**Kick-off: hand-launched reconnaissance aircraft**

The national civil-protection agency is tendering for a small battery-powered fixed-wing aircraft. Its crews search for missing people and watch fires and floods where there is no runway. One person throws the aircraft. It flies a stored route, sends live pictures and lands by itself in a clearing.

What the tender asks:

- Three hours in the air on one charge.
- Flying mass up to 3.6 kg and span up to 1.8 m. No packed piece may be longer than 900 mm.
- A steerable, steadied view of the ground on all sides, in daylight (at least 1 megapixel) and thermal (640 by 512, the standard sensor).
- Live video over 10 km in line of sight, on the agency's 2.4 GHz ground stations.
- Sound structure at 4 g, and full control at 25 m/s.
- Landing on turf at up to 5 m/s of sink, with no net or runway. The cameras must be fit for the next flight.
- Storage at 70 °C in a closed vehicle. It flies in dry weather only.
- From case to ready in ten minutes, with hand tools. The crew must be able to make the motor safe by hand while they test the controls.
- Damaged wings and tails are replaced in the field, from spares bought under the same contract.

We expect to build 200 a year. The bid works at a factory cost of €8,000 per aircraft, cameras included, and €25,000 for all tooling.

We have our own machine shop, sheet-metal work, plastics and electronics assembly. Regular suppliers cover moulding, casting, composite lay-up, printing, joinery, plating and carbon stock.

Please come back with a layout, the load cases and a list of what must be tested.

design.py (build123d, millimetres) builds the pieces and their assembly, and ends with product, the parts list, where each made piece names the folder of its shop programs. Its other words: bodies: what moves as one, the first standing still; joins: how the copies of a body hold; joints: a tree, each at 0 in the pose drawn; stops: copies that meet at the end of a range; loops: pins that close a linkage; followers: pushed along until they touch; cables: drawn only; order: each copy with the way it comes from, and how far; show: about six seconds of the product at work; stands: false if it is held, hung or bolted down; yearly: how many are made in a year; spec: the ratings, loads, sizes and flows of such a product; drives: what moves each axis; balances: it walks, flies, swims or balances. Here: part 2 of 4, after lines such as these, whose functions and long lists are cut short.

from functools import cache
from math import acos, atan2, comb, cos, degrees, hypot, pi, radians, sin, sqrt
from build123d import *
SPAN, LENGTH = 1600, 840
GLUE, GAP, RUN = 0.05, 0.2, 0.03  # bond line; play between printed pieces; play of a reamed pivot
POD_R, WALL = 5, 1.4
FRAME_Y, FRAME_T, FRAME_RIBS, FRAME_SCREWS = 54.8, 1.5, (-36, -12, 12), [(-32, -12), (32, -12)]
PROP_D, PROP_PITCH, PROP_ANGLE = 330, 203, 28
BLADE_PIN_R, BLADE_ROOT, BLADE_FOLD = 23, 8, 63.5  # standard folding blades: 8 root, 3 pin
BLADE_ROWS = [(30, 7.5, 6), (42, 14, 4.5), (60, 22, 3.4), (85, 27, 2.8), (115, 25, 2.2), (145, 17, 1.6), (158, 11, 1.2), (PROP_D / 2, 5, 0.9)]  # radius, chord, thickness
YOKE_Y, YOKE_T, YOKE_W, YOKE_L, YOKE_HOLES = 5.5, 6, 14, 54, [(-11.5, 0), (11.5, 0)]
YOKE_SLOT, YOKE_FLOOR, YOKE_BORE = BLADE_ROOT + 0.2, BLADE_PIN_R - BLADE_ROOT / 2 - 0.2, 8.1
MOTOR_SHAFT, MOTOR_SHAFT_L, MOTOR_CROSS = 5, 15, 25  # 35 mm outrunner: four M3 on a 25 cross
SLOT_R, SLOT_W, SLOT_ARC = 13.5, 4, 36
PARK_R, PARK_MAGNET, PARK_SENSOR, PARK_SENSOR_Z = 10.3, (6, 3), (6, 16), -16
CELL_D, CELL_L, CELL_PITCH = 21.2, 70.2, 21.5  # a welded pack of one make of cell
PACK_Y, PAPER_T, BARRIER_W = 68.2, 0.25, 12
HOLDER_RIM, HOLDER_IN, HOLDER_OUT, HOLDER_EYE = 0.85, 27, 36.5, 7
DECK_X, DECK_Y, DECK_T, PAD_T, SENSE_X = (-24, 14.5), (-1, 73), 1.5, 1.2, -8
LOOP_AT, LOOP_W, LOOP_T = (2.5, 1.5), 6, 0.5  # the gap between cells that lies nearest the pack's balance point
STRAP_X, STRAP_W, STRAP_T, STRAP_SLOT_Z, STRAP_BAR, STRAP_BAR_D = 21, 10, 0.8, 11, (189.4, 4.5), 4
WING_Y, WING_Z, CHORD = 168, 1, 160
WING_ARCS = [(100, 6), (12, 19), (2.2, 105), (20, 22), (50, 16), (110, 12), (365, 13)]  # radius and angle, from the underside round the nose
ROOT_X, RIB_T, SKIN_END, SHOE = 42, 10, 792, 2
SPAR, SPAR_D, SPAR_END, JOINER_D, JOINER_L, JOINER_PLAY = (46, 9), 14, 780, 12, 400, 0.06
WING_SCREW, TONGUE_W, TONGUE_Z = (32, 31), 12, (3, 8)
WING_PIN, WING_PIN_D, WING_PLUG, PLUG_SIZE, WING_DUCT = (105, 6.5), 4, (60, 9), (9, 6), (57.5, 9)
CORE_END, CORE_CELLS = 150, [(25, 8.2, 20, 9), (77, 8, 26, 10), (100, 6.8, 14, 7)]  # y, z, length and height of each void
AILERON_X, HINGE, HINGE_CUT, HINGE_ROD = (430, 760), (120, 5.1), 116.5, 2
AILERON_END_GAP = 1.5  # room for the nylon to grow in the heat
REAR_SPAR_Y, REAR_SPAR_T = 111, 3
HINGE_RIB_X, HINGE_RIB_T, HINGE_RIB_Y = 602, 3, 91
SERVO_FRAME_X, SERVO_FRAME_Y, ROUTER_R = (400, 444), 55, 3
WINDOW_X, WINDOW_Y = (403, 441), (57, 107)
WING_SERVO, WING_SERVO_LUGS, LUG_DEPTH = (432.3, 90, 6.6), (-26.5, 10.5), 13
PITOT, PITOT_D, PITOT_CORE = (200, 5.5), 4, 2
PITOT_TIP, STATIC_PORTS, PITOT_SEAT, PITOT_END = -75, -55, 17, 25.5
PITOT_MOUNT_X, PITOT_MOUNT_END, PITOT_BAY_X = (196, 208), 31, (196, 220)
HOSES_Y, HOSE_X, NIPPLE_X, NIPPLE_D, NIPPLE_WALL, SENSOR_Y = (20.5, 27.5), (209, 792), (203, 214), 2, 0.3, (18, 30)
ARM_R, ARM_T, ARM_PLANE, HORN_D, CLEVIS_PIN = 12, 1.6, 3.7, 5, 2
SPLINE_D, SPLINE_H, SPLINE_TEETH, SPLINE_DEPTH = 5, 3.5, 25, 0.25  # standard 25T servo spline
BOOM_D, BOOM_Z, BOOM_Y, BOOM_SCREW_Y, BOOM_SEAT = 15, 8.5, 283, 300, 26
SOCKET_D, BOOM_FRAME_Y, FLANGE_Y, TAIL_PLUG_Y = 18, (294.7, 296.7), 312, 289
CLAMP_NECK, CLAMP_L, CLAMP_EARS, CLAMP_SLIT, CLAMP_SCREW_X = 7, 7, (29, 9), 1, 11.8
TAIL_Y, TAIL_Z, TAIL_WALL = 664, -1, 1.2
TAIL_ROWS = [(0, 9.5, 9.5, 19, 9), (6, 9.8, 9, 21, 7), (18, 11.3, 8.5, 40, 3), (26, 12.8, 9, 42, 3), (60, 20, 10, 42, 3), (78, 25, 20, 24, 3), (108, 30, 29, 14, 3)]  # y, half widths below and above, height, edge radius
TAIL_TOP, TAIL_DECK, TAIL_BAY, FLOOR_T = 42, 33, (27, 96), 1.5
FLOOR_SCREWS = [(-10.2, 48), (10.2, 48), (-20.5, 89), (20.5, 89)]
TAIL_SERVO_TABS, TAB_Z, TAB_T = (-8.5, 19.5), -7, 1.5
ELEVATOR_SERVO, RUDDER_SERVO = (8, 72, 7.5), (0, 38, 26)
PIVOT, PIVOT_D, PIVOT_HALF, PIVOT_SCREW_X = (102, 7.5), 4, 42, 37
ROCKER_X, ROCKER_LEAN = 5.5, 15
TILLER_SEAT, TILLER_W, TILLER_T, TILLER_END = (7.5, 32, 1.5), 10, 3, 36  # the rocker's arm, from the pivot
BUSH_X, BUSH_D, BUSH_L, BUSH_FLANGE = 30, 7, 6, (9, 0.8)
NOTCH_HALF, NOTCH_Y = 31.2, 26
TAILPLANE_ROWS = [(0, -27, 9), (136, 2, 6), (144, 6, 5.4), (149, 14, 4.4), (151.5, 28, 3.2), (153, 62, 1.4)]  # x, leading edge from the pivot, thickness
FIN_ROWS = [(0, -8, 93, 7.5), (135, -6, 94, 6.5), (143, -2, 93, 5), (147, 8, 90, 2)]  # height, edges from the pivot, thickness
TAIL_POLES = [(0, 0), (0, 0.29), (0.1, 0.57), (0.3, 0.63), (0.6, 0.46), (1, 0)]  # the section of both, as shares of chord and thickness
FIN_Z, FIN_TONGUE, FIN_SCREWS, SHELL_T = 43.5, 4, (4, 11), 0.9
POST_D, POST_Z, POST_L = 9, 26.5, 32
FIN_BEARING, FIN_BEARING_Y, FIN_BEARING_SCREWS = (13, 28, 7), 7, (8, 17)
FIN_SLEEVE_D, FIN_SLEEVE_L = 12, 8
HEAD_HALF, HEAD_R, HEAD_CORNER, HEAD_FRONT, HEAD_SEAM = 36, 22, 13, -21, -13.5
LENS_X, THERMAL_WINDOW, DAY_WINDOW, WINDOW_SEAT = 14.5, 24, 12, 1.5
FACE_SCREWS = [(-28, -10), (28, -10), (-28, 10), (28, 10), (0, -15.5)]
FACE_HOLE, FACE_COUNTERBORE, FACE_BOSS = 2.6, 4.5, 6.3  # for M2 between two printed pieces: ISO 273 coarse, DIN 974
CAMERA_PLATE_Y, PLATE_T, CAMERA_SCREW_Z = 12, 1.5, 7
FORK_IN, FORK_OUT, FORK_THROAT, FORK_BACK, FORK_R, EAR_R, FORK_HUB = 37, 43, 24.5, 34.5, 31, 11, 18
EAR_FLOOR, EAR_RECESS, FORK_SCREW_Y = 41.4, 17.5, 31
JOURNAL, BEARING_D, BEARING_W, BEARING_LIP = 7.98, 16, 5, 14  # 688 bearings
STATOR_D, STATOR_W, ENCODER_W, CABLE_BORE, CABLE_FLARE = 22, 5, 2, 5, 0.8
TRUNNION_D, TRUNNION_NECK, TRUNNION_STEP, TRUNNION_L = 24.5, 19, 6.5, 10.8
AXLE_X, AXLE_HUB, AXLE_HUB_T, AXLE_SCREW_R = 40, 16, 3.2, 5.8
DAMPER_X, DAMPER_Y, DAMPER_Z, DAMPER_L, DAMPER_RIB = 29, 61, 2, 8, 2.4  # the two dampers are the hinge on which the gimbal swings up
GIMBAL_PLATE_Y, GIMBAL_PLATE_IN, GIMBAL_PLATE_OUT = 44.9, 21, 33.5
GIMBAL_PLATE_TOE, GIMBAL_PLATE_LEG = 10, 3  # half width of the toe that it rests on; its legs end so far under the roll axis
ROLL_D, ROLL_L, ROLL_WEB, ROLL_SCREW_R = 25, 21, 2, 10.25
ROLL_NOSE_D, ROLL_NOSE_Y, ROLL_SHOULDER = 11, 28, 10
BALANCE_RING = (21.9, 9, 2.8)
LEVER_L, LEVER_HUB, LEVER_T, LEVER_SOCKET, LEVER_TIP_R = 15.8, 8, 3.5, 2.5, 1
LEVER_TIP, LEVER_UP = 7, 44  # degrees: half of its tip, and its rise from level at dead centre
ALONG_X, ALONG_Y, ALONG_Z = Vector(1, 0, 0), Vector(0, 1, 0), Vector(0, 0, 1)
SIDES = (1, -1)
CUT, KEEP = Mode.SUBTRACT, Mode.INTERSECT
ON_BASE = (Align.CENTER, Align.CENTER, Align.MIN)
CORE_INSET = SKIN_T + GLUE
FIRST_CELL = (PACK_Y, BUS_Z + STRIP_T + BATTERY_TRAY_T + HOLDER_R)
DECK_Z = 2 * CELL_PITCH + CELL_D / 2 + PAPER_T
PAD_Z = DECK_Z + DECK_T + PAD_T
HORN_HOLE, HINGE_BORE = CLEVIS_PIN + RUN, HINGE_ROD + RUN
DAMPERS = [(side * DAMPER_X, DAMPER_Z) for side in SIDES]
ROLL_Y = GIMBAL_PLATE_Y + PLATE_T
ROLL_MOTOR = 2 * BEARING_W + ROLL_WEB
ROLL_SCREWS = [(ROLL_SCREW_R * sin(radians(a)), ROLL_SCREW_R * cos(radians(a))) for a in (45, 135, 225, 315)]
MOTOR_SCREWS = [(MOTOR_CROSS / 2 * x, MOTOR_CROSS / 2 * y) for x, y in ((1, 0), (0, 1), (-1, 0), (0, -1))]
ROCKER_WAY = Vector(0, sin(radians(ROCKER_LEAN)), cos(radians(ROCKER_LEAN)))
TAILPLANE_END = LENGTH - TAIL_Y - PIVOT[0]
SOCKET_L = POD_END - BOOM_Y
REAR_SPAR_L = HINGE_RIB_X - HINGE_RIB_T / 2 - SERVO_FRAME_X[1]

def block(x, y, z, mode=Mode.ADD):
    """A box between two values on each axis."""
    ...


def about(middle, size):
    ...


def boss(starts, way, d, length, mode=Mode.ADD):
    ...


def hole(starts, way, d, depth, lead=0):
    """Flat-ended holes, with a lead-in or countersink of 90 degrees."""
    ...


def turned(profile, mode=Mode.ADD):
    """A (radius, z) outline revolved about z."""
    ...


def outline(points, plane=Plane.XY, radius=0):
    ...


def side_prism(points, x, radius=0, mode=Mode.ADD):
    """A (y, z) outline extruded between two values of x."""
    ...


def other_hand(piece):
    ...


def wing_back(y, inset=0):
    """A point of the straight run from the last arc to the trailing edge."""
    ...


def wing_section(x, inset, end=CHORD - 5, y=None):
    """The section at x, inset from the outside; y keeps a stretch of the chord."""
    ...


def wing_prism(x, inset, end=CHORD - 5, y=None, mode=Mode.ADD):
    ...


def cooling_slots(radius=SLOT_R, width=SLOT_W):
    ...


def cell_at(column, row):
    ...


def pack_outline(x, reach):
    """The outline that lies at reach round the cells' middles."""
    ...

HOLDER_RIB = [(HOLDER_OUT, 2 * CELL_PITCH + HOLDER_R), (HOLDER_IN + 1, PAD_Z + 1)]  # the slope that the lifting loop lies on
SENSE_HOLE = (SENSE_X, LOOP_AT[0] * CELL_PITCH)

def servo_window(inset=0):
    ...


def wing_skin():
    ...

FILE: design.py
def make_left_wing_skin():
    with BuildPart() as part:
        add(wing_skin())
        hole([(PITOT[0], -1, PITOT[1])], ALONG_Y, PITOT_D + GAP, PITOT_SEAT)
    return part.part


def core_section():
    with BuildSketch(Plane.YZ.offset(ROOT_X + RIB_T)) as section:
        add(Plane.YZ.to_local_coords(wing_section(0, CORE_INSET, CORE_END)))
        for place, d in ((SPAR, SPAR_D + GAP), (WING_DUCT, 4.5)):
            with Locations(place):
                Circle(d / 2, mode=CUT)
        for y, z, length, height in CORE_CELLS:
            with Locations((y, z)):
                SlotOverall(length, height, mode=CUT)
    return section.sketch


@cache
def wing_core():
    with BuildPart() as part:
        extrude(core_section(), AILERON_X[1] - ROOT_X - RIB_T, dir=ALONG_X)
        with BuildSketch():
            with Locations((sum(SERVO_FRAME_X) / 2, SERVO_FRAME_Y)):
                RectangleRounded(SERVO_FRAME_X[1] - SERVO_FRAME_X[0], CHORD, ROUTER_R, align=(Align.CENTER, Align.MIN))
            with Locations((sum(SERVO_FRAME_X) / 2, REAR_SPAR_Y)):
                Rectangle(SPAN / 2, CHORD, align=Align.MIN)
            with Locations((HINGE_RIB_X, HINGE_RIB_Y + 15)):
                SlotCenterToCenter(30, HINGE_RIB_T, rotation=90)
        extrude(amount=20, mode=CUT)
    return part.part


def make_left_wing_core():
    with BuildPart() as part:
        add(wing_core())
        with BuildSketch():
            with Locations((sum(PITOT_BAY_X) / 2, 0)):
                RectangleRounded(PITOT_BAY_X[1] - PITOT_BAY_X[0], 2 * (PITOT_MOUNT_END + ROUTER_R), ROUTER_R)
        extrude(amount=20, mode=CUT)
    return part.part


TRAILING_L = SERVO_FRAME_X[0] - ROOT_X - RIB_T
TRAILING_SECTION = [(0, 0), (7.5, 0), (7.5, 0.55), (0, 2.25)]


def make_trailing_strip():
    """Both edges of the skin are bonded to it, which shuts the wing's torsion box."""
    with BuildPart() as part:
        side_prism(TRAILING_SECTION, about(0, TRAILING_L))
    return part.part


@cache
def make_left_root_rib():
    """Its tongue reaches into the pod and takes the wing screw."""
    x = (ROOT_X, ROOT_X + RIB_T)
    with BuildPart() as part:
        wing_prism(x, CORE_INSET)
        with BuildSketch(Plane.XY.offset(TONGUE_Z[0])):
            with Locations((WING_SCREW[0] + 6, WING_SCREW[1])):
                SlotCenterToCenter(12, TONGUE_W)
            with Locations(WING_SCREW):
                Circle(2.25, mode=CUT)
        extrude(amount=TONGUE_Z[1] - TONGUE_Z[0])
        for y in ((68, 99), (111, 138)):
            wing_prism((ROOT_X + 2, x[1]), 2, 140, y, CUT)
        hole([(x[1], *SPAR)], -ALONG_X, SPAR_D + GAP, RIB_T, 0.4)
        hole([(ROOT_X, *WING_PIN)], ALONG_X, WING_PIN_D + 0.1, RIB_T, 0.3)
        block(x, about(WING_PLUG[0], PLUG_SIZE[0] + 0.3), about(WING_PLUG[1], PLUG_SIZE[1] + 0.3), CUT)
    return part.part


CAP_SCREWS, CAP_WALL, ROD_GRIP, HINGE_LAND = [SPAR, (102, 6.8)], 1.2, 6, 10
HINGE_ROD_X = (AILERON_X[0] - 9.5, SKIN_END + ROD_GRIP - 0.5)  # it floats 1 between servo frame and cap


@cache
def make_left_tip_rib():
    x = (AILERON_X[1], SKIN_END)
    with BuildPart() as part:
        wing_prism(x, CORE_INSET)
        for y in ((9, 37), (55, 99), (105, 117), (123, 140)):
            wing_prism(x, 1.6, 142, y, CUT)
        hole([(x[0], *SPAR)], ALONG_X, SPAR_D + GAP, SPAR_END - x[0] + 1, 0.4)
        hole([(x[0], *HINGE)], ALONG_X, HINGE_BORE, HINGE_LAND)
        hole([(x[0] + HINGE_LAND, *HINGE)], ALONG_X, HINGE_ROD + 0.3, x[1] - x[0])
        hole([(x[1], *place) for place in CAP_SCREWS], -ALONG_X, 3, 5)
    return part.part


@cache
def make_left_tip_cap():
    """It shuts the aileron's hinge rod in; with the cap off, the rod's end can be gripped."""
    tip = SPAN / 2
    with BuildPart() as part:
        wing_prism((SKIN_END, tip), 0, CHORD)
        for y in ((9, 117), (123, 140)):
            wing_prism((SKIN_END, tip - CAP_WALL), 1.6, 142, y, CUT)
        boss([(SKIN_END, *place) for place in CAP_SCREWS], ALONG_X, 6, tip - SKIN_END)
        hole([(tip, *place) for place in CAP_SCREWS], -ALONG_X, 2.4, tip - SKIN_END, 1.04)
        hole([(SKIN_END, *HINGE)], ALONG_X, HINGE_ROD + 0.6, ROD_GRIP)
    return part.part


def make_pitot_mount():
    """The probe's two tubes are bonded into its stepped bore; each opens into a room of its own, with a nipple."""
    x, z = PITOT
    with BuildPart() as part:
        wing_prism(PITOT_MOUNT_X, CORE_INSET, y=(-1, PITOT_MOUNT_END))
        for d, end in ((PITOT_D + 0.1, PITOT_SEAT), (PITOT_D - 0.8, HOSES_Y[0] + 1), (PITOT_CORE + 0.1, HOSES_Y[1] + 1)):
            hole([(x, end, z)], -ALONG_Y, d, end + 1)
        hole([(x, y, z) for y in HOSES_Y], ALONG_X, NIPPLE_D - 2 * NIPPLE_WALL, NIPPLE_X[0] - x)
        hole([(NIPPLE_X[0], y, z) for y in HOSES_Y], ALONG_X, NIPPLE_D + 0.1, PITOT_MOUNT_X[1] - NIPPLE_X[0])
    return part.part


def make_pitot_nipple():
    return tube(NIPPLE_D, NIPPLE_D - 2 * NIPPLE_WALL, NIPPLE_X[1] - NIPPLE_X[0])


WING_LUGS = [(WING_SERVO[0] - LUG_DEPTH, WING_SERVO[1] + y) for y in WING_SERVO_LUGS]
LUG_Z, COVER_T, COVER_SCREW_Z = about(WING_SERVO[2], TAB_T), 1.5, 9


@cache
def make_left_servo_frame():
    face, axis_y, axis_z = WING_SERVO
    with BuildPart() as rebate:
        extrude(servo_window(), 12)
        wing_prism(SERVO_FRAME_X, COVER_T, 140, mode=CUT)
    with BuildPart() as part:
        wing_prism(SERVO_FRAME_X, CORE_INSET)
        with BuildSketch():
            with Locations((sum(SERVO_FRAME_X) / 2, SERVO_FRAME_Y + GLUE)):
                RectangleRounded(SERVO_FRAME_X[1] - SERVO_FRAME_X[0] - 2 * GLUE, CHORD, ROUTER_R, align=(Align.CENTER, Align.MIN))
        extrude(amount=20, mode=KEEP)
        add(rebate.part, mode=CUT)
        block((AILERON_X[0], SERVO_FRAME_X[1]), (REAR_SPAR_Y + REAR_SPAR_T, CHORD), (0, 20), CUT)
        block((face - 27, face + 7), (axis_y - 23.2, axis_y + 7.2), (axis_z - 5, 20), CUT)
        block(about(WING_LUGS[0][0], 7.4), (WING_LUGS[0][1] - 3.4, WING_LUGS[1][1] + 3.4), (LUG_Z[0], 20), CUT)
        block(SERVO_FRAME_X, (SERVO_FRAME_Y, WING_DUCT[0] + 1.6), about(WING_DUCT[1], 4.5), CUT)  # cable way
        block((WINDOW_X[0] + 1, face - 19), (SERVO_FRAME_Y, axis_y), (axis_z - 3, 20), CUT)
        block((SERVO_FRAME_X[0], AILERON_X[0] - 1.5), (125, 139), (1.6, 4.4), CUT)
        hole([(x, y, LUG_Z[0]) for x, y in WING_LUGS], -ALONG_Z, 3, 4)
        hole([(AILERON_X[0], *HINGE)], -ALONG_X, HINGE_BORE, HINGE_LAND, 0.4)
    return part.part


@cache
def make_left_servo_cover():
    """Its two posts press the servo's lugs onto the frame."""
    with BuildPart() as part:
        extrude(servo_window(GAP), 12)
        wing_prism(SERVO_FRAME_X, COVER_T, 140, mode=CUT)
        boss([(x, y, LUG_Z[1]) for x, y in WING_LUGS], ALONG_Z, 6.4, 12)
        wing_prism(SERVO_FRAME_X, 0, mode=KEEP)
        hole([(x, y, COVER_SCREW_Z) for x, y in WING_LUGS], ALONG_Z, 4.4, 12)
        hole(WING_LUGS, ALONG_Z, 2.3, 12)
        block(about(WING_SERVO[0] + ARM_PLANE, 3), about(WING_SERVO[1], 20), (0, 20), CUT)
    return part.part


def make_spar_plug():
    """Bonded inside the spar, it is the joiner's end stop."""
    with BuildPart() as part:
        boss([(0, 0, 0)], ALONG_Z, JOINER_D - 0.3, 8)
        chamfer(part.edges().filter_by(GeomType.CIRCLE), 0.5)
        hole([(0, 0, 0)], ALONG_Z, 7, 8)
    return part.part


def make_rear_spar():
    with BuildPart() as part:
        side_prism(REAR_SPAR_SECTION, (0, REAR_SPAR_L))
    return part.part


REAR_SPAR_SECTION = [(0, 0), (REAR_SPAR_T, 0), (REAR_SPAR_T, 10.2), (0, 10.8)]


def make_hinge_rib():
    """The aileron's middle bearing, let into the core."""
    back = REAR_SPAR_Y + REAR_SPAR_T
    with BuildPart() as part:
        with BuildSketch():
            Polygon((HINGE_RIB_Y, CORE_INSET), (back, CORE_INSET), (HINGE[0], HINGE[1] - 3.6), (HINGE[0], HINGE[1] + 3.6), (back, 10.7), (HINGE_RIB_Y, 14.5), align=None)
            with Locations(HINGE):
                Circle(3.6)
        extrude(amount=HINGE_RIB_T)
        hole([HINGE], ALONG_Z, HINGE_ROD + 0.1, HINGE_RIB_T)
    return part.part


def aileron_section(x, inset, end):
    radius, fall = HINGE[1] - inset, radians(WING_ARCS[-1][1])
    crown = (HINGE[0] + radius * sin(fall), HINGE[1] + radius * cos(fall))
    with BuildSketch(Plane.YZ.offset(x)) as section:
        with BuildLine():
            Polyline((HINGE[0], inset), (end, inset), wing_back(end, inset), crown)
            ThreePointArc(crown, (HINGE[0] - radius, HINGE[1]), (HINGE[0], inset))
        make_face()
    return section.sketch


@cache
def make_left_aileron():
    start, end = AILERON_X[0] + AILERON_END_GAP, AILERON_X[1] - AILERON_END_GAP
    slot = about(HINGE_RIB_X, HINGE_RIB_T + 0.6)
    horn, (y, z) = about(WING_SERVO[0] + ARM_PLANE, ARM_T), HINGE
    with BuildPart() as part:
        extrude(aileron_section(start, 0, CHORD), end - start, dir=ALONG_X)
        side_prism([(y + 1, z + 3), (y + 13, z + 1), (y + 2, z + ARM_R + 1), (y - 2.2, z + ARM_R - 0.5)], horn)
        boss([(horn[0], y, z + ARM_R)], ALONG_X, HORN_D, ARM_T)
        for near, far in ((horn[1] + 1, slot[0] - 2), (slot[1] + 2, end - 3)):
            extrude(aileron_section(near, SHELL_T, CHORD - 9), far - near, dir=ALONG_X, mode=CUT)
        block(slot, (y - 6, y + 4.4), (-1, 12), CUT)
        hole([(end, y, z)], -ALONG_X, HINGE_BORE, end - start, 0.4)  # reamed at both ends
        hole([(slot[0] - 2, y, z)], ALONG_X, HINGE_ROD + 0.3, slot[1] - slot[0] + 4)
        hole([(horn[1] + 1, y, z)], -ALONG_X, HINGE_BORE, 1, 0.8)
        hole([(start, y + 8, 4.2)], ALONG_X, 4.2, end - start)  # lets the powder out
        hole([(horn[0], y, z + ARM_R)], ALONG_X, HORN_HOLE, ARM_T)
    return part.part


def make_right_wing_skin():
    return other_hand(wing_skin())


def make_right_wing_core():
    return other_hand(wing_core())


def make_right_root_rib():
    return other_hand(make_left_root_rib())


def make_right_tip_rib():
    return other_hand(make_left_tip_rib())


def make_right_tip_cap():
    return other_hand(make_left_tip_cap())


def make_right_servo_frame():
    return other_hand(make_left_servo_frame())


def make_right_servo_cover():
    return other_hand(make_left_servo_cover())


def make_right_aileron():
    return other_hand(make_left_aileron())


# ---------------------------------------------------------------- Boom and tail

SOCKET_BORE, CLAMP_Z = BOOM_D + 0.05, SOCKET_L + CLAMP_NECK
CLAMP_SCREWS = [(side * CLAMP_SCREW_X, -CLAMP_EARS[1] / 2, CLAMP_Z + CLAMP_L / 2) for side in SIDES]


def clamp_outline(z=0):
    with BuildSketch(Plane.XY.offset(z)) as shape:
        RectangleRounded(*CLAMP_EARS, 0.8)
        Circle(SOCKET_D / 2 + GAP)
        fillet([corner for corner in shape.vertices() if abs(corner.X) < SOCKET_D / 2], 2.1)
    return shape.sketch


def make_boom_socket():
    """Two screws shut its slit end on the boom. A third, through the upper wall only, sets the tail upright."""
    end = CLAMP_Z + CLAMP_L
    with BuildPart() as part:
        boss([(0, 0, 0)], ALONG_Z, SOCKET_D, CLAMP_Z)
        chamfer(part.edges().sort_by(Axis.Z)[0], 0.5)
        extrude(clamp_outline(CLAMP_Z), CLAMP_L)
        hole([(0, 0, end)], -ALONG_Z, SOCKET_BORE, end, 0.5)
        block(about(0, CLAMP_EARS[0]), about(0, CLAMP_SLIT), (SOCKET_L, end), CUT)
        hole(CLAMP_SCREWS, ALONG_Y, 2.9, CLAMP_EARS[1] / 2)
        hole(CLAMP_SCREWS, ALONG_Y, 2.5, CLAMP_EARS[1])
        hole([(0, 0, BOOM_SCREW_Y - BOOM_Y)], -ALONG_Y, 3.1, SOCKET_D)
    return part.part


def make_boom_bung():
    """It holds the tail's plug, which mates as the boom goes home."""
    with BuildPart() as part:
        boss([(0, 0, 0)], ALONG_Z, BOOM_D - 2 - GAP, 7)
        chamfer(part.edges().sort_by(Axis.Z)[-1], 0.3)
        block(about(0, PLUG_SIZE[0] + GAP), about(0, PLUG_SIZE[1] + GAP), (0, 7), CUT)
    return part.part


@cache
def tail_body(inset):
    sections = []
    for y, below, above, height, radius in TAIL_ROWS:
        top = height - 1.4 * inset
        corners = [(inset - below, inset), (below - inset, inset), (above - inset, top), (inset - above, top)]
        sections.append(outline(corners, Plane.XZ.offset(-y), radius - inset))
    with BuildPart() as part:
        loft(sections, ruled=True)
    return part.part


def tail_opening(inset=0):
    (front, back), narrow, broad = TAIL_BAY, 9.2, 24.3
    return outline([(inset - narrow, front + inset), (narrow - inset, front + inset), (broad - inset, back - inset), (inset - broad, back - inset)], radius=2)


RUDDER_TABS = [(0, RUDDER_SERVO[1] + y, RUDDER_SERVO[2] + TAB_Z) for y in TAIL_SERVO_TABS]
ELEVATOR_TABS = [(ELEVATOR_SERVO[0] + TAB_Z, ELEVATOR_SERVO[1] + y, ELEVATOR_SERVO[2]) for y in TAIL_SERVO_TABS]
FIN_BEARING_SEAT, FIN_SLEEVE_Z = 8.4, TAIL_TOP - FIN_BEARING[2] - FIN_SLEEVE_L


def make_tail_mount():
    width, length, height = FIN_BEARING
    horn_x, fin_y = ELEVATOR_SERVO[0] + ARM_PLANE, RUDDER_SERVO[1]
    with BuildPart() as room:
        add(tail_body(TAIL_WALL))
        block(about(0, 2 * BUSH_X), TAIL_BAY, (0, TAIL_DECK), KEEP)
        extrude(tail_opening(), FLOOR_T + 1, dir=ALONG_Z)
        for _, y, z in RUDDER_TABS:
            block(about(0, 2 * BUSH_X), (y - 3, y + 2.3) if y < fin_y else (y - 2.3, y + 2.3), (z + TAB_T, TAIL_DECK), CUT)
        block(about(0, 2 * BUSH_X), about(fin_y, FIN_SLEEVE_D + 4), (FIN_SLEEVE_Z, TAIL_DECK), CUT)
        for x, y in FLOOR_SCREWS:
            block((x - 3, BUSH_X) if x > 0 else (-BUSH_X, x + 3), about(y, 6), (FLOOR_T, FLOOR_T + 5), CUT)
    with BuildPart() as part:
        add(tail_body(0))
        boss([(-BUSH_X, *PIVOT)], ALONG_X, BUSH_FLANGE[0] + 0.6, 2 * BUSH_X)
        add(room.part, mode=CUT)
        hole([(0, 0, BOOM_Z - TAIL_Z)], ALONG_Y, BOOM_D + GAP, BOOM_SEAT, 0.5)
        hole([(0, BOOM_SEAT, BOOM_Z - TAIL_Z)], ALONG_Y, BOOM_D - 2, 2)
        hole([(x, y, FLOOR_T) for x, y in FLOOR_SCREWS], ALONG_Z, 3, 5)
        hole([(x, y, z + TAB_T) for x, y, z in RUDDER_TABS], ALONG_Z, 1.75, 6)
        # Seat of the fin bearing, and its four screws
        with BuildSketch(Plane.XY.offset(TAIL_TOP)):
            with Locations((0, fin_y + FIN_BEARING_Y)):
                RectangleRounded(width + GAP, length + 2 * GAP, 2)
        extrude(amount=-height, mode=CUT)
        hole([(0, fin_y, TAIL_TOP - height)], -ALONG_Z, FIN_SLEEVE_D, FIN_SLEEVE_L, 0.3)
        for side in SIDES:
            seats = [(side * FIN_BEARING_SEAT, fin_y + y, TAIL_TOP - height / 2) for y in FIN_BEARING_SCREWS]
            hole(seats, side * ALONG_X, 4.6, 5)
            hole(seats, -side * ALONG_X, 2.4, 3)
            hole([(side * BUSH_X, *PIVOT)], -side * ALONG_X, BUSH_D, BUSH_X, 0.3)
        # Room for the rocker and its rod
        block((ROCKER_X - 3.3, horn_x + 3), (TAIL_BAY[1] - 1, TAIL_ROWS[-1][0]), (2.8, TAIL_TOP), CUT)
        block(about(horn_x, 6), (ELEVATOR_SERVO[1], TAIL_BAY[1]), (13, TAIL_TOP), CUT)
        hole([Vector(ELEVATOR_SERVO) + ROCKER_WAY * ARM_R], ALONG_X, 3, BUSH_X)  # way in for the front clevis pin
    return part.part


def make_tail_floor():
    """It closes the tail mount and carries the tailplane's servo."""
    with BuildPart() as part:
        extrude(tail_opening(GAP), FLOOR_T, dir=ALONG_Z)
        for x, y, z in ELEVATOR_TABS:
            block((x - 7, x), about(y, 4.6), (FLOOR_T, z + 3.5))
        hole(ELEVATOR_TABS, -ALONG_X, 1.75, 7)
        hole(FLOOR_SCREWS, ALONG_Z, 2.3, FLOOR_T, 1.09)
    return part.part


def make_fin_bearing():
    """Its bore reaches down to the servo, and takes the whole of the fin's bending moment."""
    width, length, height = FIN_BEARING
    with BuildPart() as part:
        with BuildSketch():
            with Locations((0, FIN_BEARING_Y)):
                RectangleRounded(width, length, 2)
        extrude(amount=height)
        boss([(0, 0, 0)], -ALONG_Z, FIN_SLEEVE_D - 2 * RUN, FIN_SLEEVE_L)
        hole([(0, 0, height)], -ALONG_Z, POST_D, height + FIN_SLEEVE_L)
        hole([(-width / 2, y, height / 2) for y in FIN_BEARING_SCREWS], ALONG_X, 1.75, width)
    return part.part


POST_SOCKET, POST_WEB, POST_WELL = RUDDER_SERVO[2] + SPLINE_H - POST_Z, 1, 4.2
POST_R, POST_SLOT, POST_FLAT = POST_D / 2 - 0.02, FIN_TONGUE + GAP, 3.8
POST_OUTSIDE = [(POST_R - 0.5, 0), (POST_R, 0.5), (POST_R, POST_L - 1), (POST_R - 1, POST_L)]


def spline(grow=0):
    """Tips and roots of the servo spline's teeth."""
    radii = [SPLINE_D / 2 + grow, SPLINE_D / 2 + grow - SPLINE_DEPTH] * SPLINE_TEETH
    return [(r * cos(pi * k / SPLINE_TEETH), r * sin(pi * k / SPLINE_TEETH)) for k, r in enumerate(radii)]


POST_SPLINE = spline(0.01)


def make_fin_post():
    """Its broached foot is drawn onto the servo's spline by a screw; the fork on top grips the fin."""
    r = POST_D / 2
    with BuildPart() as part:
        turned([(1.1, 0), *POST_OUTSIDE, (POST_WELL / 2, POST_L), (POST_WELL / 2, POST_SOCKET + POST_WEB), (1.1, POST_SOCKET + POST_WEB)])
        extrude(outline(POST_SPLINE), POST_SOCKET, dir=ALONG_Z, mode=CUT)
        for x in (about(0, POST_SLOT), (POST_FLAT, POST_D)):
            block(x, about(0, POST_D), (FIN_Z - POST_Z, POST_L), CUT)
        screws = [(0, 0, FIN_Z - POST_Z + z) for z in FIN_SCREWS]
        hole(screws, ALONG_X, 2.2, r)
        hole(screws, -ALONG_X, 2, r)
    return part.part


def tail_poles(thickness):
    """A symmetric four-digit section with a trailing edge of one shell wall."""
    return [(share, height * (thickness - 0.3 * SHELL_T) + share * SHELL_T / 2) for share, height in TAIL_POLES]


def half_thickness(share, thickness):
    t = sqrt(share)
    return sum(comb(5, k) * t**k * (1 - t) ** (5 - k) * v for k, (_, v) in enumerate(tail_poles(thickness)))


def tail_section(plane, front, back, thickness):
    with BuildSketch(plane) as section:
        with BuildLine():
            for side in SIDES:
                Bezier([(front + (back - front) * share, side * v) for share, v in tail_poles(thickness)])
            Line((back, SHELL_T / 2), (back, -SHELL_T / 2))
        make_face()
    return section.sketch


def tail_cell(plane, front, back, thickness, start, end):
    """The hollow between two shares of the chord."""
    shares = [start + (end - start) * k / 4 for k in range(5)]
    upper = [(front + (back - front) * share, half_thickness(share, thickness) - SHELL_T) for share in shares]
    lower = [(u, -v) for u, v in upper]
    with BuildSketch(plane) as section:
        with BuildLine():
            Spline(upper)
            Line(upper[-1], lower[-1])
            Spline(lower[::-1])
            Line(lower[0], upper[0])
        make_face()
    return section.sketch


def make_fin():
    level = lambda z: Plane((0, 0, z), x_dir=ALONG_Y, z_dir=ALONG_Z)
    root, top = FIN_ROWS[:2]
    with BuildPart() as part:
        loft([tail_section(level(z), *row) for z, *row in FIN_ROWS], ruled=True)
        for cell in ((0.17, 0.44), (0.45, 0.82)):
            loft([tail_cell(level(z), *row, *cell) for z, *row in (root, top)], mode=CUT)
        side_prism([(62, 0), (root[2] + 1, 0), (root[2] + 1, 7)], about(0, 10), mode=CUT)  # clears the raised tailplane
        for side in SIDES:
            block((side * FIN_TONGUE / 2, side * POST_D), about(0, POST_D), (0, POST_Z + POST_L - FIN_Z + 0.5), CUT)
        hole([(-POST_D / 2, 0, z) for z in FIN_SCREWS], ALONG_X, 2.2, POST_D)
    return part.part


def make_tailplane():
    rows = [(-x, *row) for x, *row in TAILPLANE_ROWS[:0:-1]] + TAILPLANE_ROWS
    (_, root_front, root_t), (outer_x, outer_front, outer_t) = TAILPLANE_ROWS[:2]

    def cell(x, start, end):
        share = abs(x) / outer_x
        return tail_cell(Plane.YZ.offset(x), root_front + (outer_front - root_front) * share, TAILPLANE_END, root_t + (outer_t - root_t) * share, start, end)

    with BuildPart() as part:
        loft([tail_section(Plane.YZ.offset(x), front, TAILPLANE_END, thickness) for x, front, thickness in rows], ruled=True)
        with BuildSketch():
            with Locations((0, NOTCH_Y)):
                RectangleRounded(2 * NOTCH_HALF, 80, 3, align=(Align.CENTER, Align.MAX))
        extrude(amount=root_t, both=True, mode=CUT)
        for side in SIDES:
            loft([cell(side * x, 0.07, 0.52) for x in (PIVOT_HALF + 3, outer_x - 1)], mode=CUT)
            loft([cell(x, 0.54, 0.8) for x in (TILLER_SEAT[0] * (1 + side), side * (outer_x - 1))], mode=CUT)
            hole([(side * NOTCH_HALF, 14, 0)], side * ALONG_X, 4.2, 16)  # lets the powder out
            hole([(side * 20, NOTCH_Y, 0)], ALONG_Y, 4.2, 6)
            block((side * NOTCH_HALF, side * (PIVOT_HALF + 0.3)), about(0, PIVOT_D + GAP), (GAP / 2, root_t), CUT)
            hole([(side * NOTCH_HALF, 0, GAP / 2)], side * ALONG_X, PIVOT_D + GAP, PIVOT_HALF + 0.3 - NOTCH_HALF)
        block(about(TILLER_SEAT[0], TILLER_W + 2 * GAP), (NOTCH_Y, TILLER_END + GAP), (TILLER_SEAT[2], root_t), CUT)
        hole([TILLER_SEAT], -ALONG_Z, 3, 4)
        seats = [(side * PIVOT_SCREW_X, 0, TAILPLANE_SCREW_Z) for side in SIDES]
        hole(seats, -ALONG_Z, 4.7, 2)
        hole(seats, ALONG_Z, 2.2, 3, 1.14)
    return part.part


TAILPLANE_SCREW_Z, ROCKER_SEAT = -3.55, 5.9
SHAFT_HOLES = (-PIVOT_SCREW_X, ROCKER_X, PIVOT_SCREW_X)


def make_tailplane_shaft():
    with BuildPart() as part:
        boss([(-PIVOT_HALF, 0, 0)], ALONG_X, PIVOT_D, 2 * PIVOT_HALF)
        chamfer(part.edges().filter_by(GeomType.CIRCLE), 0.3)
        hole([(x, 0, -PIVOT_D) for x in SHAFT_HOLES], ALONG_Z, 2, 2 * PIVOT_D)
    return part.part


BUSH_BORE, BUSH_R = PIVOT_D + RUN, BUSH_D / 2 + 0.04  # pressed into a reamed hole; the reamer then passes through both bushes again
BUSH_OUTSIDE = [(BUSH_R - 0.4, 0), (BUSH_R, 0.4), (BUSH_R, BUSH_L), (BUSH_FLANGE[0] / 2, BUSH_L), (BUSH_FLANGE[0] / 2, BUSH_L + BUSH_FLANGE[1])]


def make_tailplane_bush():
    with BuildPart() as part:
        turned([*BUSH_OUTSIDE, (BUSH_BORE / 2, BUSH_OUTSIDE[-1][1]), (BUSH_BORE / 2, 0)])
    return part.part

def make_rocker():
    """The tailplane's horn. Its tiller is screwed to the tailplane, so the shaft is only a pivot; its heel meets the mount at 52 degrees."""
    horn, tip = about(ELEVATOR_SERVO[0] + ARM_PLANE, ARM_T), ROCKER_WAY * ARM_R
    low, high = TILLER_SEAT[2], TILLER_SEAT[2] + TILLER_T
    with BuildPart() as part:
        boss([(ROCKER_X - 3, 0, 0)], ALONG_X, 8.4, horn[1] - ROCKER_X + 3)
        side_prism([(-3.8, 1), (3.8, -1), (tip.Y + 2.1, tip.Z - 0.5), (tip.Y - 2.1, tip.Z + 0.5)], horn)
        side_prism([(-6.2, 0.3), (-3, -2), (2.8, 0), (2.8, ROCKER_SEAT), (-2.8, ROCKER_SEAT)], about(ROCKER_X, 6))
        side_prism([(2.8, -1.5), (NOTCH_Y - 1, low), (TILLER_END, low), (TILLER_END, high), (NOTCH_Y + 3, high), (NOTCH_Y - 3, ROCKER_SEAT), (2.8, ROCKER_SEAT)], about(TILLER_SEAT[0], TILLER_W))
        hole([TILLER_SEAT], ALONG_Z, 2.3, TILLER_T)
        boss([(horn[0], tip.Y, tip.Z)], ALONG_X, HORN_D, ARM_T)
        hole([(horn[0], tip.Y, tip.Z)], ALONG_X, HORN_HOLE, ARM_T)
        hole([(horn[1], 0, 0)], -ALONG_X, BUSH_BORE, 12, 0.3)
        hole([(ROCKER_X, 0, ROCKER_SEAT)], -ALONG_Z, 2.1, 11)
    return part.part


# ---------------------------------------------------------------- Gimbal


@cache
def head_body(inset):
    """Square in front, and round behind so that it tilts inside the fork."""
    with BuildPart() as part:
        with BuildSketch(Plane.XZ):
            RectangleRounded(2 * (HEAD_HALF - inset), 2 * (HEAD_R - inset), HEAD_CORNER - inset)
        extrude(amount=-HEAD_FRONT - 2 * inset)
        fillet(part.faces().sort_by(Axis.Y)[0].edges(), 4.5 - inset)
        with BuildSketch(Plane.XZ):
            RectangleRounded(2 * (HEAD_HALF - inset), 2 * (HEAD_R - inset), HEAD_CORNER - inset)
            Rectangle(2 * HEAD_HALF, HEAD_R, align=(Align.CENTER, Align.MAX), mode=KEEP)
        revolve(axis=Axis.X, revolution_arc=180)
    return part.part


PLATE_SCREWS = [(0, side * CAMERA_SCREW_Z) for side in SIDES]
CAMERA_SCREWS = [(x * LENS_X, z * CAMERA_SCREW_Z) for x in SIDES for z in SIDES]


def make_camera_shell():
    plate_seats = [(x, CAMERA_PLATE_Y + PLATE_T, z) for x, z in PLATE_SCREWS]
    with BuildPart() as room:
        add(head_body(WALL))
        boss(plate_seats, ALONG_Y, 6, 10, CUT)
        for x, z in FACE_SCREWS:
            across = about(0, 5.4) if x == 0 else (x - 2.6, HEAD_HALF) if x > 0 else (-HEAD_HALF, x + 2.6)
            block(across, (HEAD_FRONT, HEAD_SEAM + 4.5), (-HEAD_R, z + 2.7) if x == 0 else about(z, 5.4), CUT)
        for side in SIDES:
            boss([(side * HEAD_HALF, 0, 0)], -side * ALONG_X, TRUNNION_D + 2.2, TRUNNION_STEP + 1, CUT)
    with BuildPart() as part:
        add(head_body(0))
        add(room.part, mode=CUT)
        block(about(0, 2 * FORK_OUT), (HEAD_FRONT - 1, HEAD_SEAM), about(0, 2 * HEAD_R + 2), CUT)
        for side in SIDES:
            hole([(side * HEAD_HALF, 0, 0)], -side * ALONG_X, TRUNNION_D + 0.3, TRUNNION_STEP)
            hole([(side * HEAD_HALF, 0, 0)], -side * ALONG_X, TRUNNION_NECK + 2, TRUNNION_L)
        hole([(x, HEAD_SEAM, z) for x, z in FACE_SCREWS], ALONG_Y, 3, 3.6)
        hole(plate_seats, ALONG_Y, 3, 4.5)
    return part.part


FACE_SCREW_Y = HEAD_FRONT + 2.2


def make_camera_face():
    with BuildPart() as room:
        add(head_body(WALL))
        boss([(x, HEAD_FRONT, z) for x, z in FACE_SCREWS], ALONG_Y, FACE_BOSS, 10, CUT)
    with BuildPart() as part:
        add(head_body(0))
        add(room.part, mode=CUT)
        block(about(0, 2 * FORK_OUT), (HEAD_FRONT - 1, HEAD_SEAM), about(0, 2 * HEAD_R + 2), KEEP)
        for x in SIDES:  # four lips locate it in the shell
            for z in SIDES:
                lip = HEAD_R - WALL - 0.1
                side_prism([(HEAD_SEAM - 2, z * (lip - 1)), (HEAD_SEAM + 2, z * (lip - 1)), (HEAD_SEAM + 2, z * (lip - 0.2)), (HEAD_SEAM, z * lip), (HEAD_SEAM, z * (lip + 0.7)), (HEAD_SEAM - 2, z * (lip + 0.7))], (x * 8, x * 20))
        for x, d in ((-LENS_X, THERMAL_WINDOW), (LENS_X, DAY_WINDOW)):
            hole([(x, HEAD_FRONT, 0)], ALONG_Y, d + 0.3, WINDOW_SEAT, 0.4)
            hole([(x, HEAD_FRONT, 0)], ALONG_Y, d - 2.5, 4)
        hole([(x, FACE_SCREW_Y, z) for x, z in FACE_SCREWS], -ALONG_Y, FACE_COUNTERBORE, 3)
        hole([(x, FACE_SCREW_Y, z) for x, z in FACE_SCREWS], ALONG_Y, FACE_HOLE, 6)
    return part.part


def make_camera_plate():
    with BuildPart() as part:
        with BuildSketch():
            RectangleRounded(49, 23, 3)
            with Locations(PLATE_SCREWS + CAMERA_SCREWS):
                Circle(1.2, mode=CUT)
        extrude(amount=PLATE_T)
    return part.part


def fork_throat(grow, z):
    with BuildSketch(Plane.XY.offset(z)) as throat:
        with Locations((0, FORK_THROAT + grow)):
            RectangleRounded(2 * (FORK_IN + grow), 80, HEAD_CORNER + 2 + grow, align=(Align.CENTER, Align.MAX))
    return throat.sketch


FORK_SCREW_Z, FORK_END, FORK_BORE = -10.6, GIMBAL_PLATE_Y - 2, ROLL_NOSE_D


def make_camera_fork():
    with BuildPart() as part:
        with BuildSketch(Plane.ZY) as plan:
            with Locations((0, FORK_BACK)):
                Rectangle(FORK_OUT, FORK_BACK + EAR_R + 1, align=(Align.MIN, Align.MAX))
            fillet(plan.vertices().group_by(Axis.Y)[-1].sort_by(Axis.X)[-1], FORK_R)
        revolve(axis=Axis.Y)
        with BuildSketch(Plane.YZ):
            with BuildLine():
                FilletPolyline((0, EAR_R), (6, EAR_R), (27, FORK_HUB), (FORK_BACK + 1, FORK_HUB), radius=20)
                FilletPolyline((0, -EAR_R), (6, -EAR_R), (27, -FORK_HUB), (FORK_BACK + 1, -FORK_HUB), radius=20)
                Line((FORK_BACK + 1, FORK_HUB), (FORK_BACK + 1, -FORK_HUB))
                ThreePointArc((0, EAR_R), (-EAR_R, 0), (0, -EAR_R))
            make_face()
        extrude(amount=FORK_OUT + 1, both=True, mode=KEEP)
        boss([(-FORK_OUT - 0.1, 0, 0)], ALONG_X, 2 * EAR_R - 0.6, 2 * FORK_OUT + 0.2)  # flat seats of the caps
        boss([(0, FORK_BACK, 0)], ALONG_Y, 15, FORK_END - FORK_BACK)
        extrude(fork_throat(0, -HEAD_R), 2 * HEAD_R, mode=CUT)
        # Groove along the right arm, in which silicone beds the cable, and its way out to the ear
        with BuildSketch(Plane.XY.offset(-1.5)):
            add(fork_throat(2, 0))
            Rectangle(FORK_OUT, FORK_BACK, align=(Align.MAX, Align.MIN), mode=KEEP)
        extrude(amount=3, mode=CUT)
        extrude(outline([(-FORK_IN, 17), (-FORK_IN, 7), (-AXLE_X, 0), (-42.2, 0), (-42.2, 8), (-39, 16)], Plane.XY.offset(-1.5)), 3, dir=ALONG_Z, mode=CUT)
        for side in SIDES:
            hole([(side * FORK_IN, 0, 0)], side * ALONG_X, AXLE_HUB + 0.3, AXLE_X - FORK_IN)
            block((side * FORK_IN, side * AXLE_X), (-EAR_R, 0), about(0, AXLE_HUB + 0.3), CUT)
            hole([(side * EAR_FLOOR, 0, 0)], side * ALONG_X, EAR_RECESS, 3)
            hole([(side * AXLE_X, 0, z * AXLE_SCREW_R) for z in SIDES], side * ALONG_X, 2.2, 3)
            hole([(side * AXLE_X, 0, 0)], side * ALONG_X, CABLE_BORE, 3)
        hole([(0, FORK_END, 0)], -ALONG_Y, FORK_BORE, FORK_END - ROLL_NOSE_Y, 0.5)
        hole([(0, ROLL_NOSE_Y, 0)], -ALONG_Y, 8, 5)
        hole([(0, FORK_SCREW_Y, 0)], -ALONG_Z, 2.2, FORK_HUB)
        hole([(0, FORK_SCREW_Y, FORK_SCREW_Z)], -ALONG_Z, 4.2, FORK_HUB)
    return part.part


def make_ear_cap():
    r, spigot = EAR_R - 0.3, EAR_RECESS / 2 - 0.15
    with BuildPart() as part:
        turned([(0, 1.5), (r, 1.5), (r, 0), (spigot, 0), (spigot, -1.2), (spigot - 0.85, -1.2), (spigot - 0.85, 0.6), (0, 0.6)])
        fillet(part.edges().sort_by(Axis.Z)[-1], 1.2)
    return part.part


SEAT_FIT = 0.01  # bearings and stators are bonded in
TRUNNION_BORE = [(STATOR_D / 2 + 0.3, 0), (STATOR_D / 2 + SEAT_FIT, 0.3), (STATOR_D / 2 + SEAT_FIT, STATOR_W), (BEARING_D / 2 + 0.3, STATOR_W), (BEARING_D / 2 + SEAT_FIT, STATOR_W + 0.3),
                 (BEARING_D / 2 + SEAT_FIT, STATOR_W + BEARING_W), (BEARING_LIP / 2, STATOR_W + BEARING_W), (BEARING_LIP / 2, TRUNNION_L)]
TRUNNION_OUTSIDE = [(TRUNNION_D / 2, 0), (TRUNNION_D / 2, TRUNNION_STEP), (TRUNNION_NECK / 2, TRUNNION_STEP), (TRUNNION_NECK / 2, TRUNNION_L)]
LEAD_HOLE_R, LEAD_HOLE_D = 9.9, 2


def make_trunnion():
    """It holds a tilt bearing, and beside it the motor's stator or the encoder's reader."""
    with BuildPart() as part:
        turned(TRUNNION_OUTSIDE + TRUNNION_BORE[::-1])
        hole([(0, LEAD_HOLE_R, STATOR_W)], ALONG_Z, LEAD_HOLE_D, TRUNNION_L)
    return part.part


AXLE_SHOULDER = AXLE_X - HEAD_HALF
AXLE_L = AXLE_SHOULDER + STATOR_W + BEARING_W
AXLE_OUTSIDE = [(AXLE_HUB / 2, 0), (AXLE_HUB / 2, AXLE_HUB_T), (4.6, AXLE_HUB_T), (4.6, AXLE_SHOULDER), (JOURNAL / 2, AXLE_SHOULDER), (JOURNAL / 2, AXLE_L - 0.4), (JOURNAL / 2 - 0.4, AXLE_L)]


def make_tilt_axle():
    with BuildPart() as part:
        turned([*AXLE_OUTSIDE, (CABLE_BORE / 2, AXLE_L), (CABLE_BORE / 2, CABLE_FLARE), (CABLE_BORE / 2 + CABLE_FLARE, 0)])
        hole([(0, side * AXLE_SCREW_R) for side in SIDES], ALONG_Z, 2, AXLE_HUB_T)
    return part.part


ROLL_BORE = [(BEARING_D / 2 + SEAT_FIT, 0), (BEARING_D / 2 + SEAT_FIT, ROLL_MOTOR - 0.3), (BEARING_D / 2 + 0.3, ROLL_MOTOR), (STATOR_D / 2 + SEAT_FIT, ROLL_MOTOR), (STATOR_D / 2 + SEAT_FIT, ROLL_L - 0.3), (STATOR_D / 2 + 0.3, ROLL_L)]
ROLL_LEAD_Z, ROLL_LEAD_D, ROLL_THREAD = ROLL_MOTOR + STATOR_W - 0.5, 4, 5


def make_roll_housing():
    """One bore takes both bearings; the gimbal plate stops them in front, the stator behind."""
    with BuildPart() as part:
        turned([*ROLL_BORE, (ROLL_D / 2, ROLL_L), (ROLL_D / 2, 0)])
        hole(ROLL_SCREWS, ALONG_Z, 2, ROLL_THREAD)
        hole(ROLL_SCREWS, ALONG_Z, 1.6, ROLL_THREAD + 1)
        hole([(0, 0, ROLL_LEAD_Z)], ALONG_X, ROLL_LEAD_D, ROLL_D)
    return part.part


ROLL_COLLAR = ROLL_Y - ROLL_NOSE_Y
ROLL_SHAFT_L = ROLL_COLLAR + ROLL_L - 1
ROLL_NOSE_R = ROLL_NOSE_D / 2 - 0.02
ROLL_SHAFT_OUTSIDE = [(ROLL_NOSE_R - 0.5, 0), (ROLL_NOSE_R, 0.5), (ROLL_NOSE_R, ROLL_COLLAR - 1), (ROLL_SHOULDER / 2, ROLL_COLLAR), (JOURNAL / 2, ROLL_COLLAR),
                      (JOURNAL / 2, ROLL_SHAFT_L - 0.4), (JOURNAL / 2 - 0.4, ROLL_SHAFT_L)]
FORK_THREAD = (0, ROLL_NOSE_D / 2, FORK_SCREW_Y - ROLL_NOSE_Y)


def make_roll_shaft():
    """A screw in its wall draws the fork onto it, and pins it along the axis and in turn."""
    with BuildPart() as part:
        turned([*ROLL_SHAFT_OUTSIDE, (CABLE_BORE / 2, ROLL_SHAFT_L), (CABLE_BORE / 2, CABLE_FLARE), (CABLE_BORE / 2 + CABLE_FLARE, 0)])
        hole([FORK_THREAD], -ALONG_Y, 2, ROLL_NOSE_D / 2)
    return part.part


def make_balance_ring():
    """Beside the tilt encoder, it weighs against the tilt motor, so that the head stays stowed without power."""
    return tube(*BALANCE_RING)


SPACER_RING = (10, 8.1)


def make_bearing_spacer():
    return tube(*SPACER_RING, ROLL_WEB)


GIMBAL_PLATE_DEPTH = DAMPER_Y + DAMPER_L - GIMBAL_PLATE_Y


def gimbal_plate_outline(reach):
    half = [(reach, -ROLL_D / 2), (reach, GIMBAL_PLATE_LEG), (GIMBAL_PLATE_TOE, GIMBAL_PLATE_LEG), (GIMBAL_PLATE_TOE, ROLL_D / 2)]
    return outline(half + [(-x, y) for x, y in half[::-1]], radius=2)


def make_gimbal_plate():
    """A hat section: the roll housing stands in it, its feet reach back to the dampers, and in flight its toe stands on the rest pad."""
    leg, foot = GIMBAL_PLATE_IN + PLATE_T / 2, GIMBAL_PLATE_DEPTH + PLATE_T / 2
    half = [(leg, PLATE_T / 2), (leg, foot), (GIMBAL_PLATE_OUT, foot)]
    with BuildPart() as part:
        with BuildLine(Plane.XZ):
            FilletPolyline([(-x, z) for x, z in half[::-1]] + half, radius=1.5 * PLATE_T)
        with BuildSketch(Plane.YZ.offset(-GIMBAL_PLATE_OUT)):
            with Locations((0, foot)):
                Rectangle(ROLL_D, PLATE_T)
        sweep()
        extrude(gimbal_plate_outline(GIMBAL_PLATE_OUT), GIMBAL_PLATE_DEPTH + PLATE_T, dir=ALONG_Z, mode=KEEP)
        hole([(0, 0)], ALONG_Z, BEARING_LIP, PLATE_T)
        hole(ROLL_SCREWS + [(x, -z, GIMBAL_PLATE_DEPTH) for x, z in DAMPERS], ALONG_Z, 2.4, PLATE_T)
    return part.part


def make_slip_ring_cap():
    r, spigot, bore = ROLL_D / 2, STATOR_D / 2 - 0.15, 4.15
    with BuildPart() as part:
        turned([(bore, 0), (spigot - 1.2, 0), (spigot - 1.2, -1.5), (spigot - 0.3, -1.5), (spigot, -1.2), (spigot, 0), (r, 0), (r, 1.2), (bore + 1.4, 1.2), (bore + 1.4, 5), (bore, 5)])
    return part.part


def make_stow_lever():
    """Its tip is an arc about its axis: at dead centre the landing shock passes through the hub into the saddle, and spares the servo's gears."""
    r, flank = LEVER_HUB / 2, LEVER_TIP + degrees(acos(LEVER_HUB / 2 / LEVER_L))
    with BuildPart() as part:
        with BuildSketch() as shape:
            with BuildLine():
                tip = CenterArc((0, 0), LEVER_L, -LEVER_TIP, 2 * LEVER_TIP)
                hub = CenterArc((0, 0), r, flank, 360 - 2 * flank)
                Line(tip @ 1, hub @ 0)
                Line(hub @ 1, tip @ 0)
            make_face()
            fillet(shape.vertices().group_by(Axis.X)[-1], LEVER_TIP_R)
        extrude(amount=LEVER_T)
        extrude(outline(POST_SPLINE), LEVER_SOCKET, dir=ALONG_Z, mode=CUT)
        hole([(0, 0, 0)], ALONG_Z, 2.2, LEVER_T)
    return part.part


# ---------------------------------------------------------------- Bought parts


def tube(d, bore, length):
    with BuildPart() as part:
        boss([(0, 0, 0)], ALONG_Z, d, length)
        if bore:
            hole([(0, 0, 0)], ALONG_Z, bore, length)
    return part.part


def brick(x, y, z):
    with BuildPart() as part:
        block(x, y, z)
    return part.part


@cache
def screw(standard, d, length):
    """The head bears on z = 0, and the shank points down."""
    r = d / 2
    tip = [(0, -length), (0.2, -length), (r, 0.8 * d - length)] if standard == "TAPPING" else [(0, -length), (0.76 * r, -length), (r, 0.12 * d - length)]
    head = {
        "ISO4762": [(r, 0), (0.95 * d, 0), (0.95 * d, 0.9 * d), (0.87 * d, d)],
        "ISO7380": [(r, 0), (0.95 * d, 0), (0.95 * d, 0.08 * d), (0.86 * d, 0.22 * d), (0.66 * d, 0.42 * d), (0.42 * d, 0.55 * d)],
        "ISO7045": [(r, 0), (d, 0), (d, 0.36 * d), (0.85 * d, 0.62 * d), (0.6 * d, 0.8 * d)],
        "TAPPING": [(r, 0), (0.95 * d, 0), (0.95 * d, 0.48 * d), (0.64 * d, 0.83 * d)],
        "ISO10642": [(r, -0.62 * d), (1.12 * d, 0)],
    }[standard]
    top = head[-1][1]
    with BuildPart() as part:
        turned([*tip, *head, (0, top)])
        with BuildSketch(Plane.XY.offset(top)):
            if standard in ("ISO7045", "TAPPING"):
                Rectangle(d, 0.25 * d)
                Rectangle(0.25 * d, d)
            else:
                RegularPolygon(0.33 * d, 6, major_radius=False)
        extrude(amount=-0.4 * d, mode=CUT)
    return part.part


@cache
def insert(d, length):
    with BuildPart() as part:
        turned([(d / 2, 0), (d / 2 + 0.5, 0), (d / 2 + 0.5, -length), (d / 2, -length)])
    return part.part


def make_locknut():
    with BuildPart() as part:
        with BuildSketch():
            RegularPolygon(2.75, 6, major_radius=False)
        extrude(amount=2.4)
        turned([(0, 2.4), (2.6, 2.4), (2.2, 4), (0, 4)])
        hole([(0, 0, 0)], ALONG_Z, 3, 4)
    return part.part


def make_bearing_outer():
    with BuildPart() as part:
        turned([(5.4, 0.3), (6.8, 0.3), (6.8, 0), (BEARING_D / 2, 0), (BEARING_D / 2, BEARING_W), (6.8, BEARING_W), (6.8, BEARING_W - 0.3), (5.4, BEARING_W - 0.3)])
    return part.part


def make_motor_stator():
    """Open mounting bell, bearing tube and twelve wound teeth; z runs aft from the mounting face."""
    bore = MOTOR_SHAFT / 2 + 0.02
    with BuildPart() as part:
        turned([(bore, 0), (16.5, 0), (17.5, 6), (17.5, 8), (6.5, 8), (6.5, 30), (bore, 30)])
        with BuildSketch(Plane.XY.offset(10)):
            with PolarLocations(10, 12):
                RectangleRounded(8, 3, 0.8)
        extrude(amount=19)
        hole(MOTOR_SCREWS, ALONG_Z, 3, 6)
        extrude(cooling_slots(SLOT_R - 0.5, SLOT_W + 1), 8, dir=ALONG_Z, mode=CUT)
    return part.part


def make_motor_rotor():
    front, r = -MOTOR_SHAFT_L, MOTOR_SHAFT / 2
    with BuildPart() as part:
        turned([(0, front), (r - 0.4, front), (r, front + 0.8), (r, 30.2), (6, 30.2), (6, 32), (14.5, 32), (14.5, 8.5), (17.5, 8.5), (17.5, 33), (14.5, 36), (0, 36)])
        with Locations((0, 0, 31)), PolarLocations(PARK_R, 6, 30):
            Cylinder(PARK_MAGNET[0] / 2 + GLUE, 5, align=ON_BASE, mode=CUT)
    return part.part


def make_blade():
    """Right-handed. x runs out from its pin; the square heel of the root stops it when open."""
    r, heel = BLADE_ROOT / 2, BLADE_PIN_R - YOKE_FLOOR
    with BuildPart() as part:
        for radius, chord, thickness in BLADE_ROWS:
            with BuildSketch(Plane.YZ.offset(radius - BLADE_PIN_R)):
                Ellipse(chord / 2, thickness / 2, rotation=degrees(atan2(PROP_PITCH, 2 * pi * radius)))
        loft()
        boss([(0, -r, 0)], ALONG_Y, YOKE_T, BLADE_ROOT)
        block((0, 8), (-r, r), about(0, YOKE_T))
        block((-heel, 0), about(0, 4.8), (-YOKE_T / 2, -0.8))
        hole([(0, -r, 0)], ALONG_Y, 3.1, BLADE_ROOT)
    return part.part


def make_cell():
    """Its plus end is at +z."""
    r, end = CELL_D / 2, CELL_L / 2
    with BuildPart() as part:
        turned([(0, -end), (r - 0.5, -end), (r, 0.5 - end), (r, end - 1), (r - 0.5, end - 0.5), (4.5, end - 0.5), (4.5, end), (0, end)])
    return part.part


def make_pack_wrap():
    with BuildPart() as part:
        extrude(pack_outline(0, CELL_D / 2 + PAPER_T), HOLDER_IN - GLUE, both=True)
        extrude(pack_outline(0, CELL_D / 2), HOLDER_IN, both=True, mode=CUT)
        hole([(*SENSE_HOLE, DECK_Z)], -ALONG_Z, 5, 1)
    return part.part


def make_lifting_loop():
    """Through an eye of each holder and over the top."""
    eye = cell_at(*LOOP_AT)[1] + sqrt(HOLDER_EYE**2 - LOOP_W**2) / 2
    half = [(HOLDER_OUT, eye), *HOLDER_RIB, (20, PAD_Z + 6)]
    with BuildPart() as part:
        with BuildSketch(Plane.XZ):
            inside = Polygon(half + [(-x, z) for x, z in half[::-1]], align=None)
            offset(amount=LOOP_T)
            add(inside, mode=CUT)
        extrude(amount=LOOP_W / 2, both=True)
    return part.part


def pack_board(x, y, parts_x, parts_y, height):
    """A board whose parts leave its solder pads free."""
    with BuildPart() as part:
        block(x, y, (0, PAD_T))
        block(parts_x, parts_y, (PAD_T, height))
    return part.part


def make_battery_strap():
    """From its stop at the frame's slot over the cells, round the bar, and back onto itself."""
    first, last = (Vector(FIRST_CELL) + Vector(cell_at(column, 2)) for column in (0, 5))
    r, t, bar, bar_r = CELL_D / 2 + PAPER_T, STRAP_T, Vector(STRAP_BAR), STRAP_BAR_D / 2
    angle = atan2((bar - last).Y, (bar - last).X) + acos((r + t - bar_r) / (bar - last).length)
    out = Vector(cos(angle), sin(angle))
    with BuildPart() as part:
        with BuildSketch(Plane.YZ.offset(STRAP_X)):
            with BuildLine():
                fronts = [Vector(first.X - sqrt((r + lift) ** 2 - (z - first.Y) ** 2), z) for lift, z in zip((0, t), about(STRAP_SLOT_Z, t))]
                low, high = about(STRAP_SLOT_Z, 4)
                Polyline(fronts[0], (FRAME_Y, fronts[0].Y), (FRAME_Y, low), (FRAME_Y - 1.6, low), (FRAME_Y - 1.6, high), (FRAME_Y, high), (FRAME_Y, fronts[1].Y), fronts[1])
                for front, radius in zip(fronts, (r, r + t)):
                    RadiusArc(front, first + Vector(0, radius), radius)
                Line(first + Vector(0, r), last + Vector(0, r))
                RadiusArc(last + Vector(0, r), last + Vector(r, 0), r)
                Line(last + Vector(r, 0), bar - Vector(bar_r + t, 0))
                ThreePointArc(bar - Vector(bar_r + t, 0), bar - Vector(0, bar_r + t), bar + out * (bar_r + t))
                Line(bar + out * (bar_r + t), last + out * (r + 2 * t))
                RadiusArc(last + Vector(0, r + 2 * t), last + out * (r + 2 * t), r + 2 * t)
                Polyline(last + Vector(0, r + 2 * t), last + Vector(-80, r + 2 * t), last + Vector(-80, r + t), first + Vector(0, r + t))
            make_face()
            with Locations(bar):
                Circle(bar_r, mode=CUT)
        extrude(amount=STRAP_W / 2, both=True)
    return part.part


def make_wing_servo():
    """The output leaves along z from the face at z = 0."""
    with BuildPart() as part:
        block(about(0, 10), (-23, 7), (-26.5, 0))
        fillet(part.edges().filter_by(Axis.Z), 1)
        block(about(0, TAB_T), (WING_SERVO_LUGS[0] - 3, WING_SERVO_LUGS[1] + 3), about(-LUG_DEPTH, 7))
        hole([(-1, y, -LUG_DEPTH) for y in WING_SERVO_LUGS], ALONG_X, 2.2, 2)
        hole([(0, 0, 0)], -ALONG_Z, SPLINE_D + 0.05, 6)
    return part.part
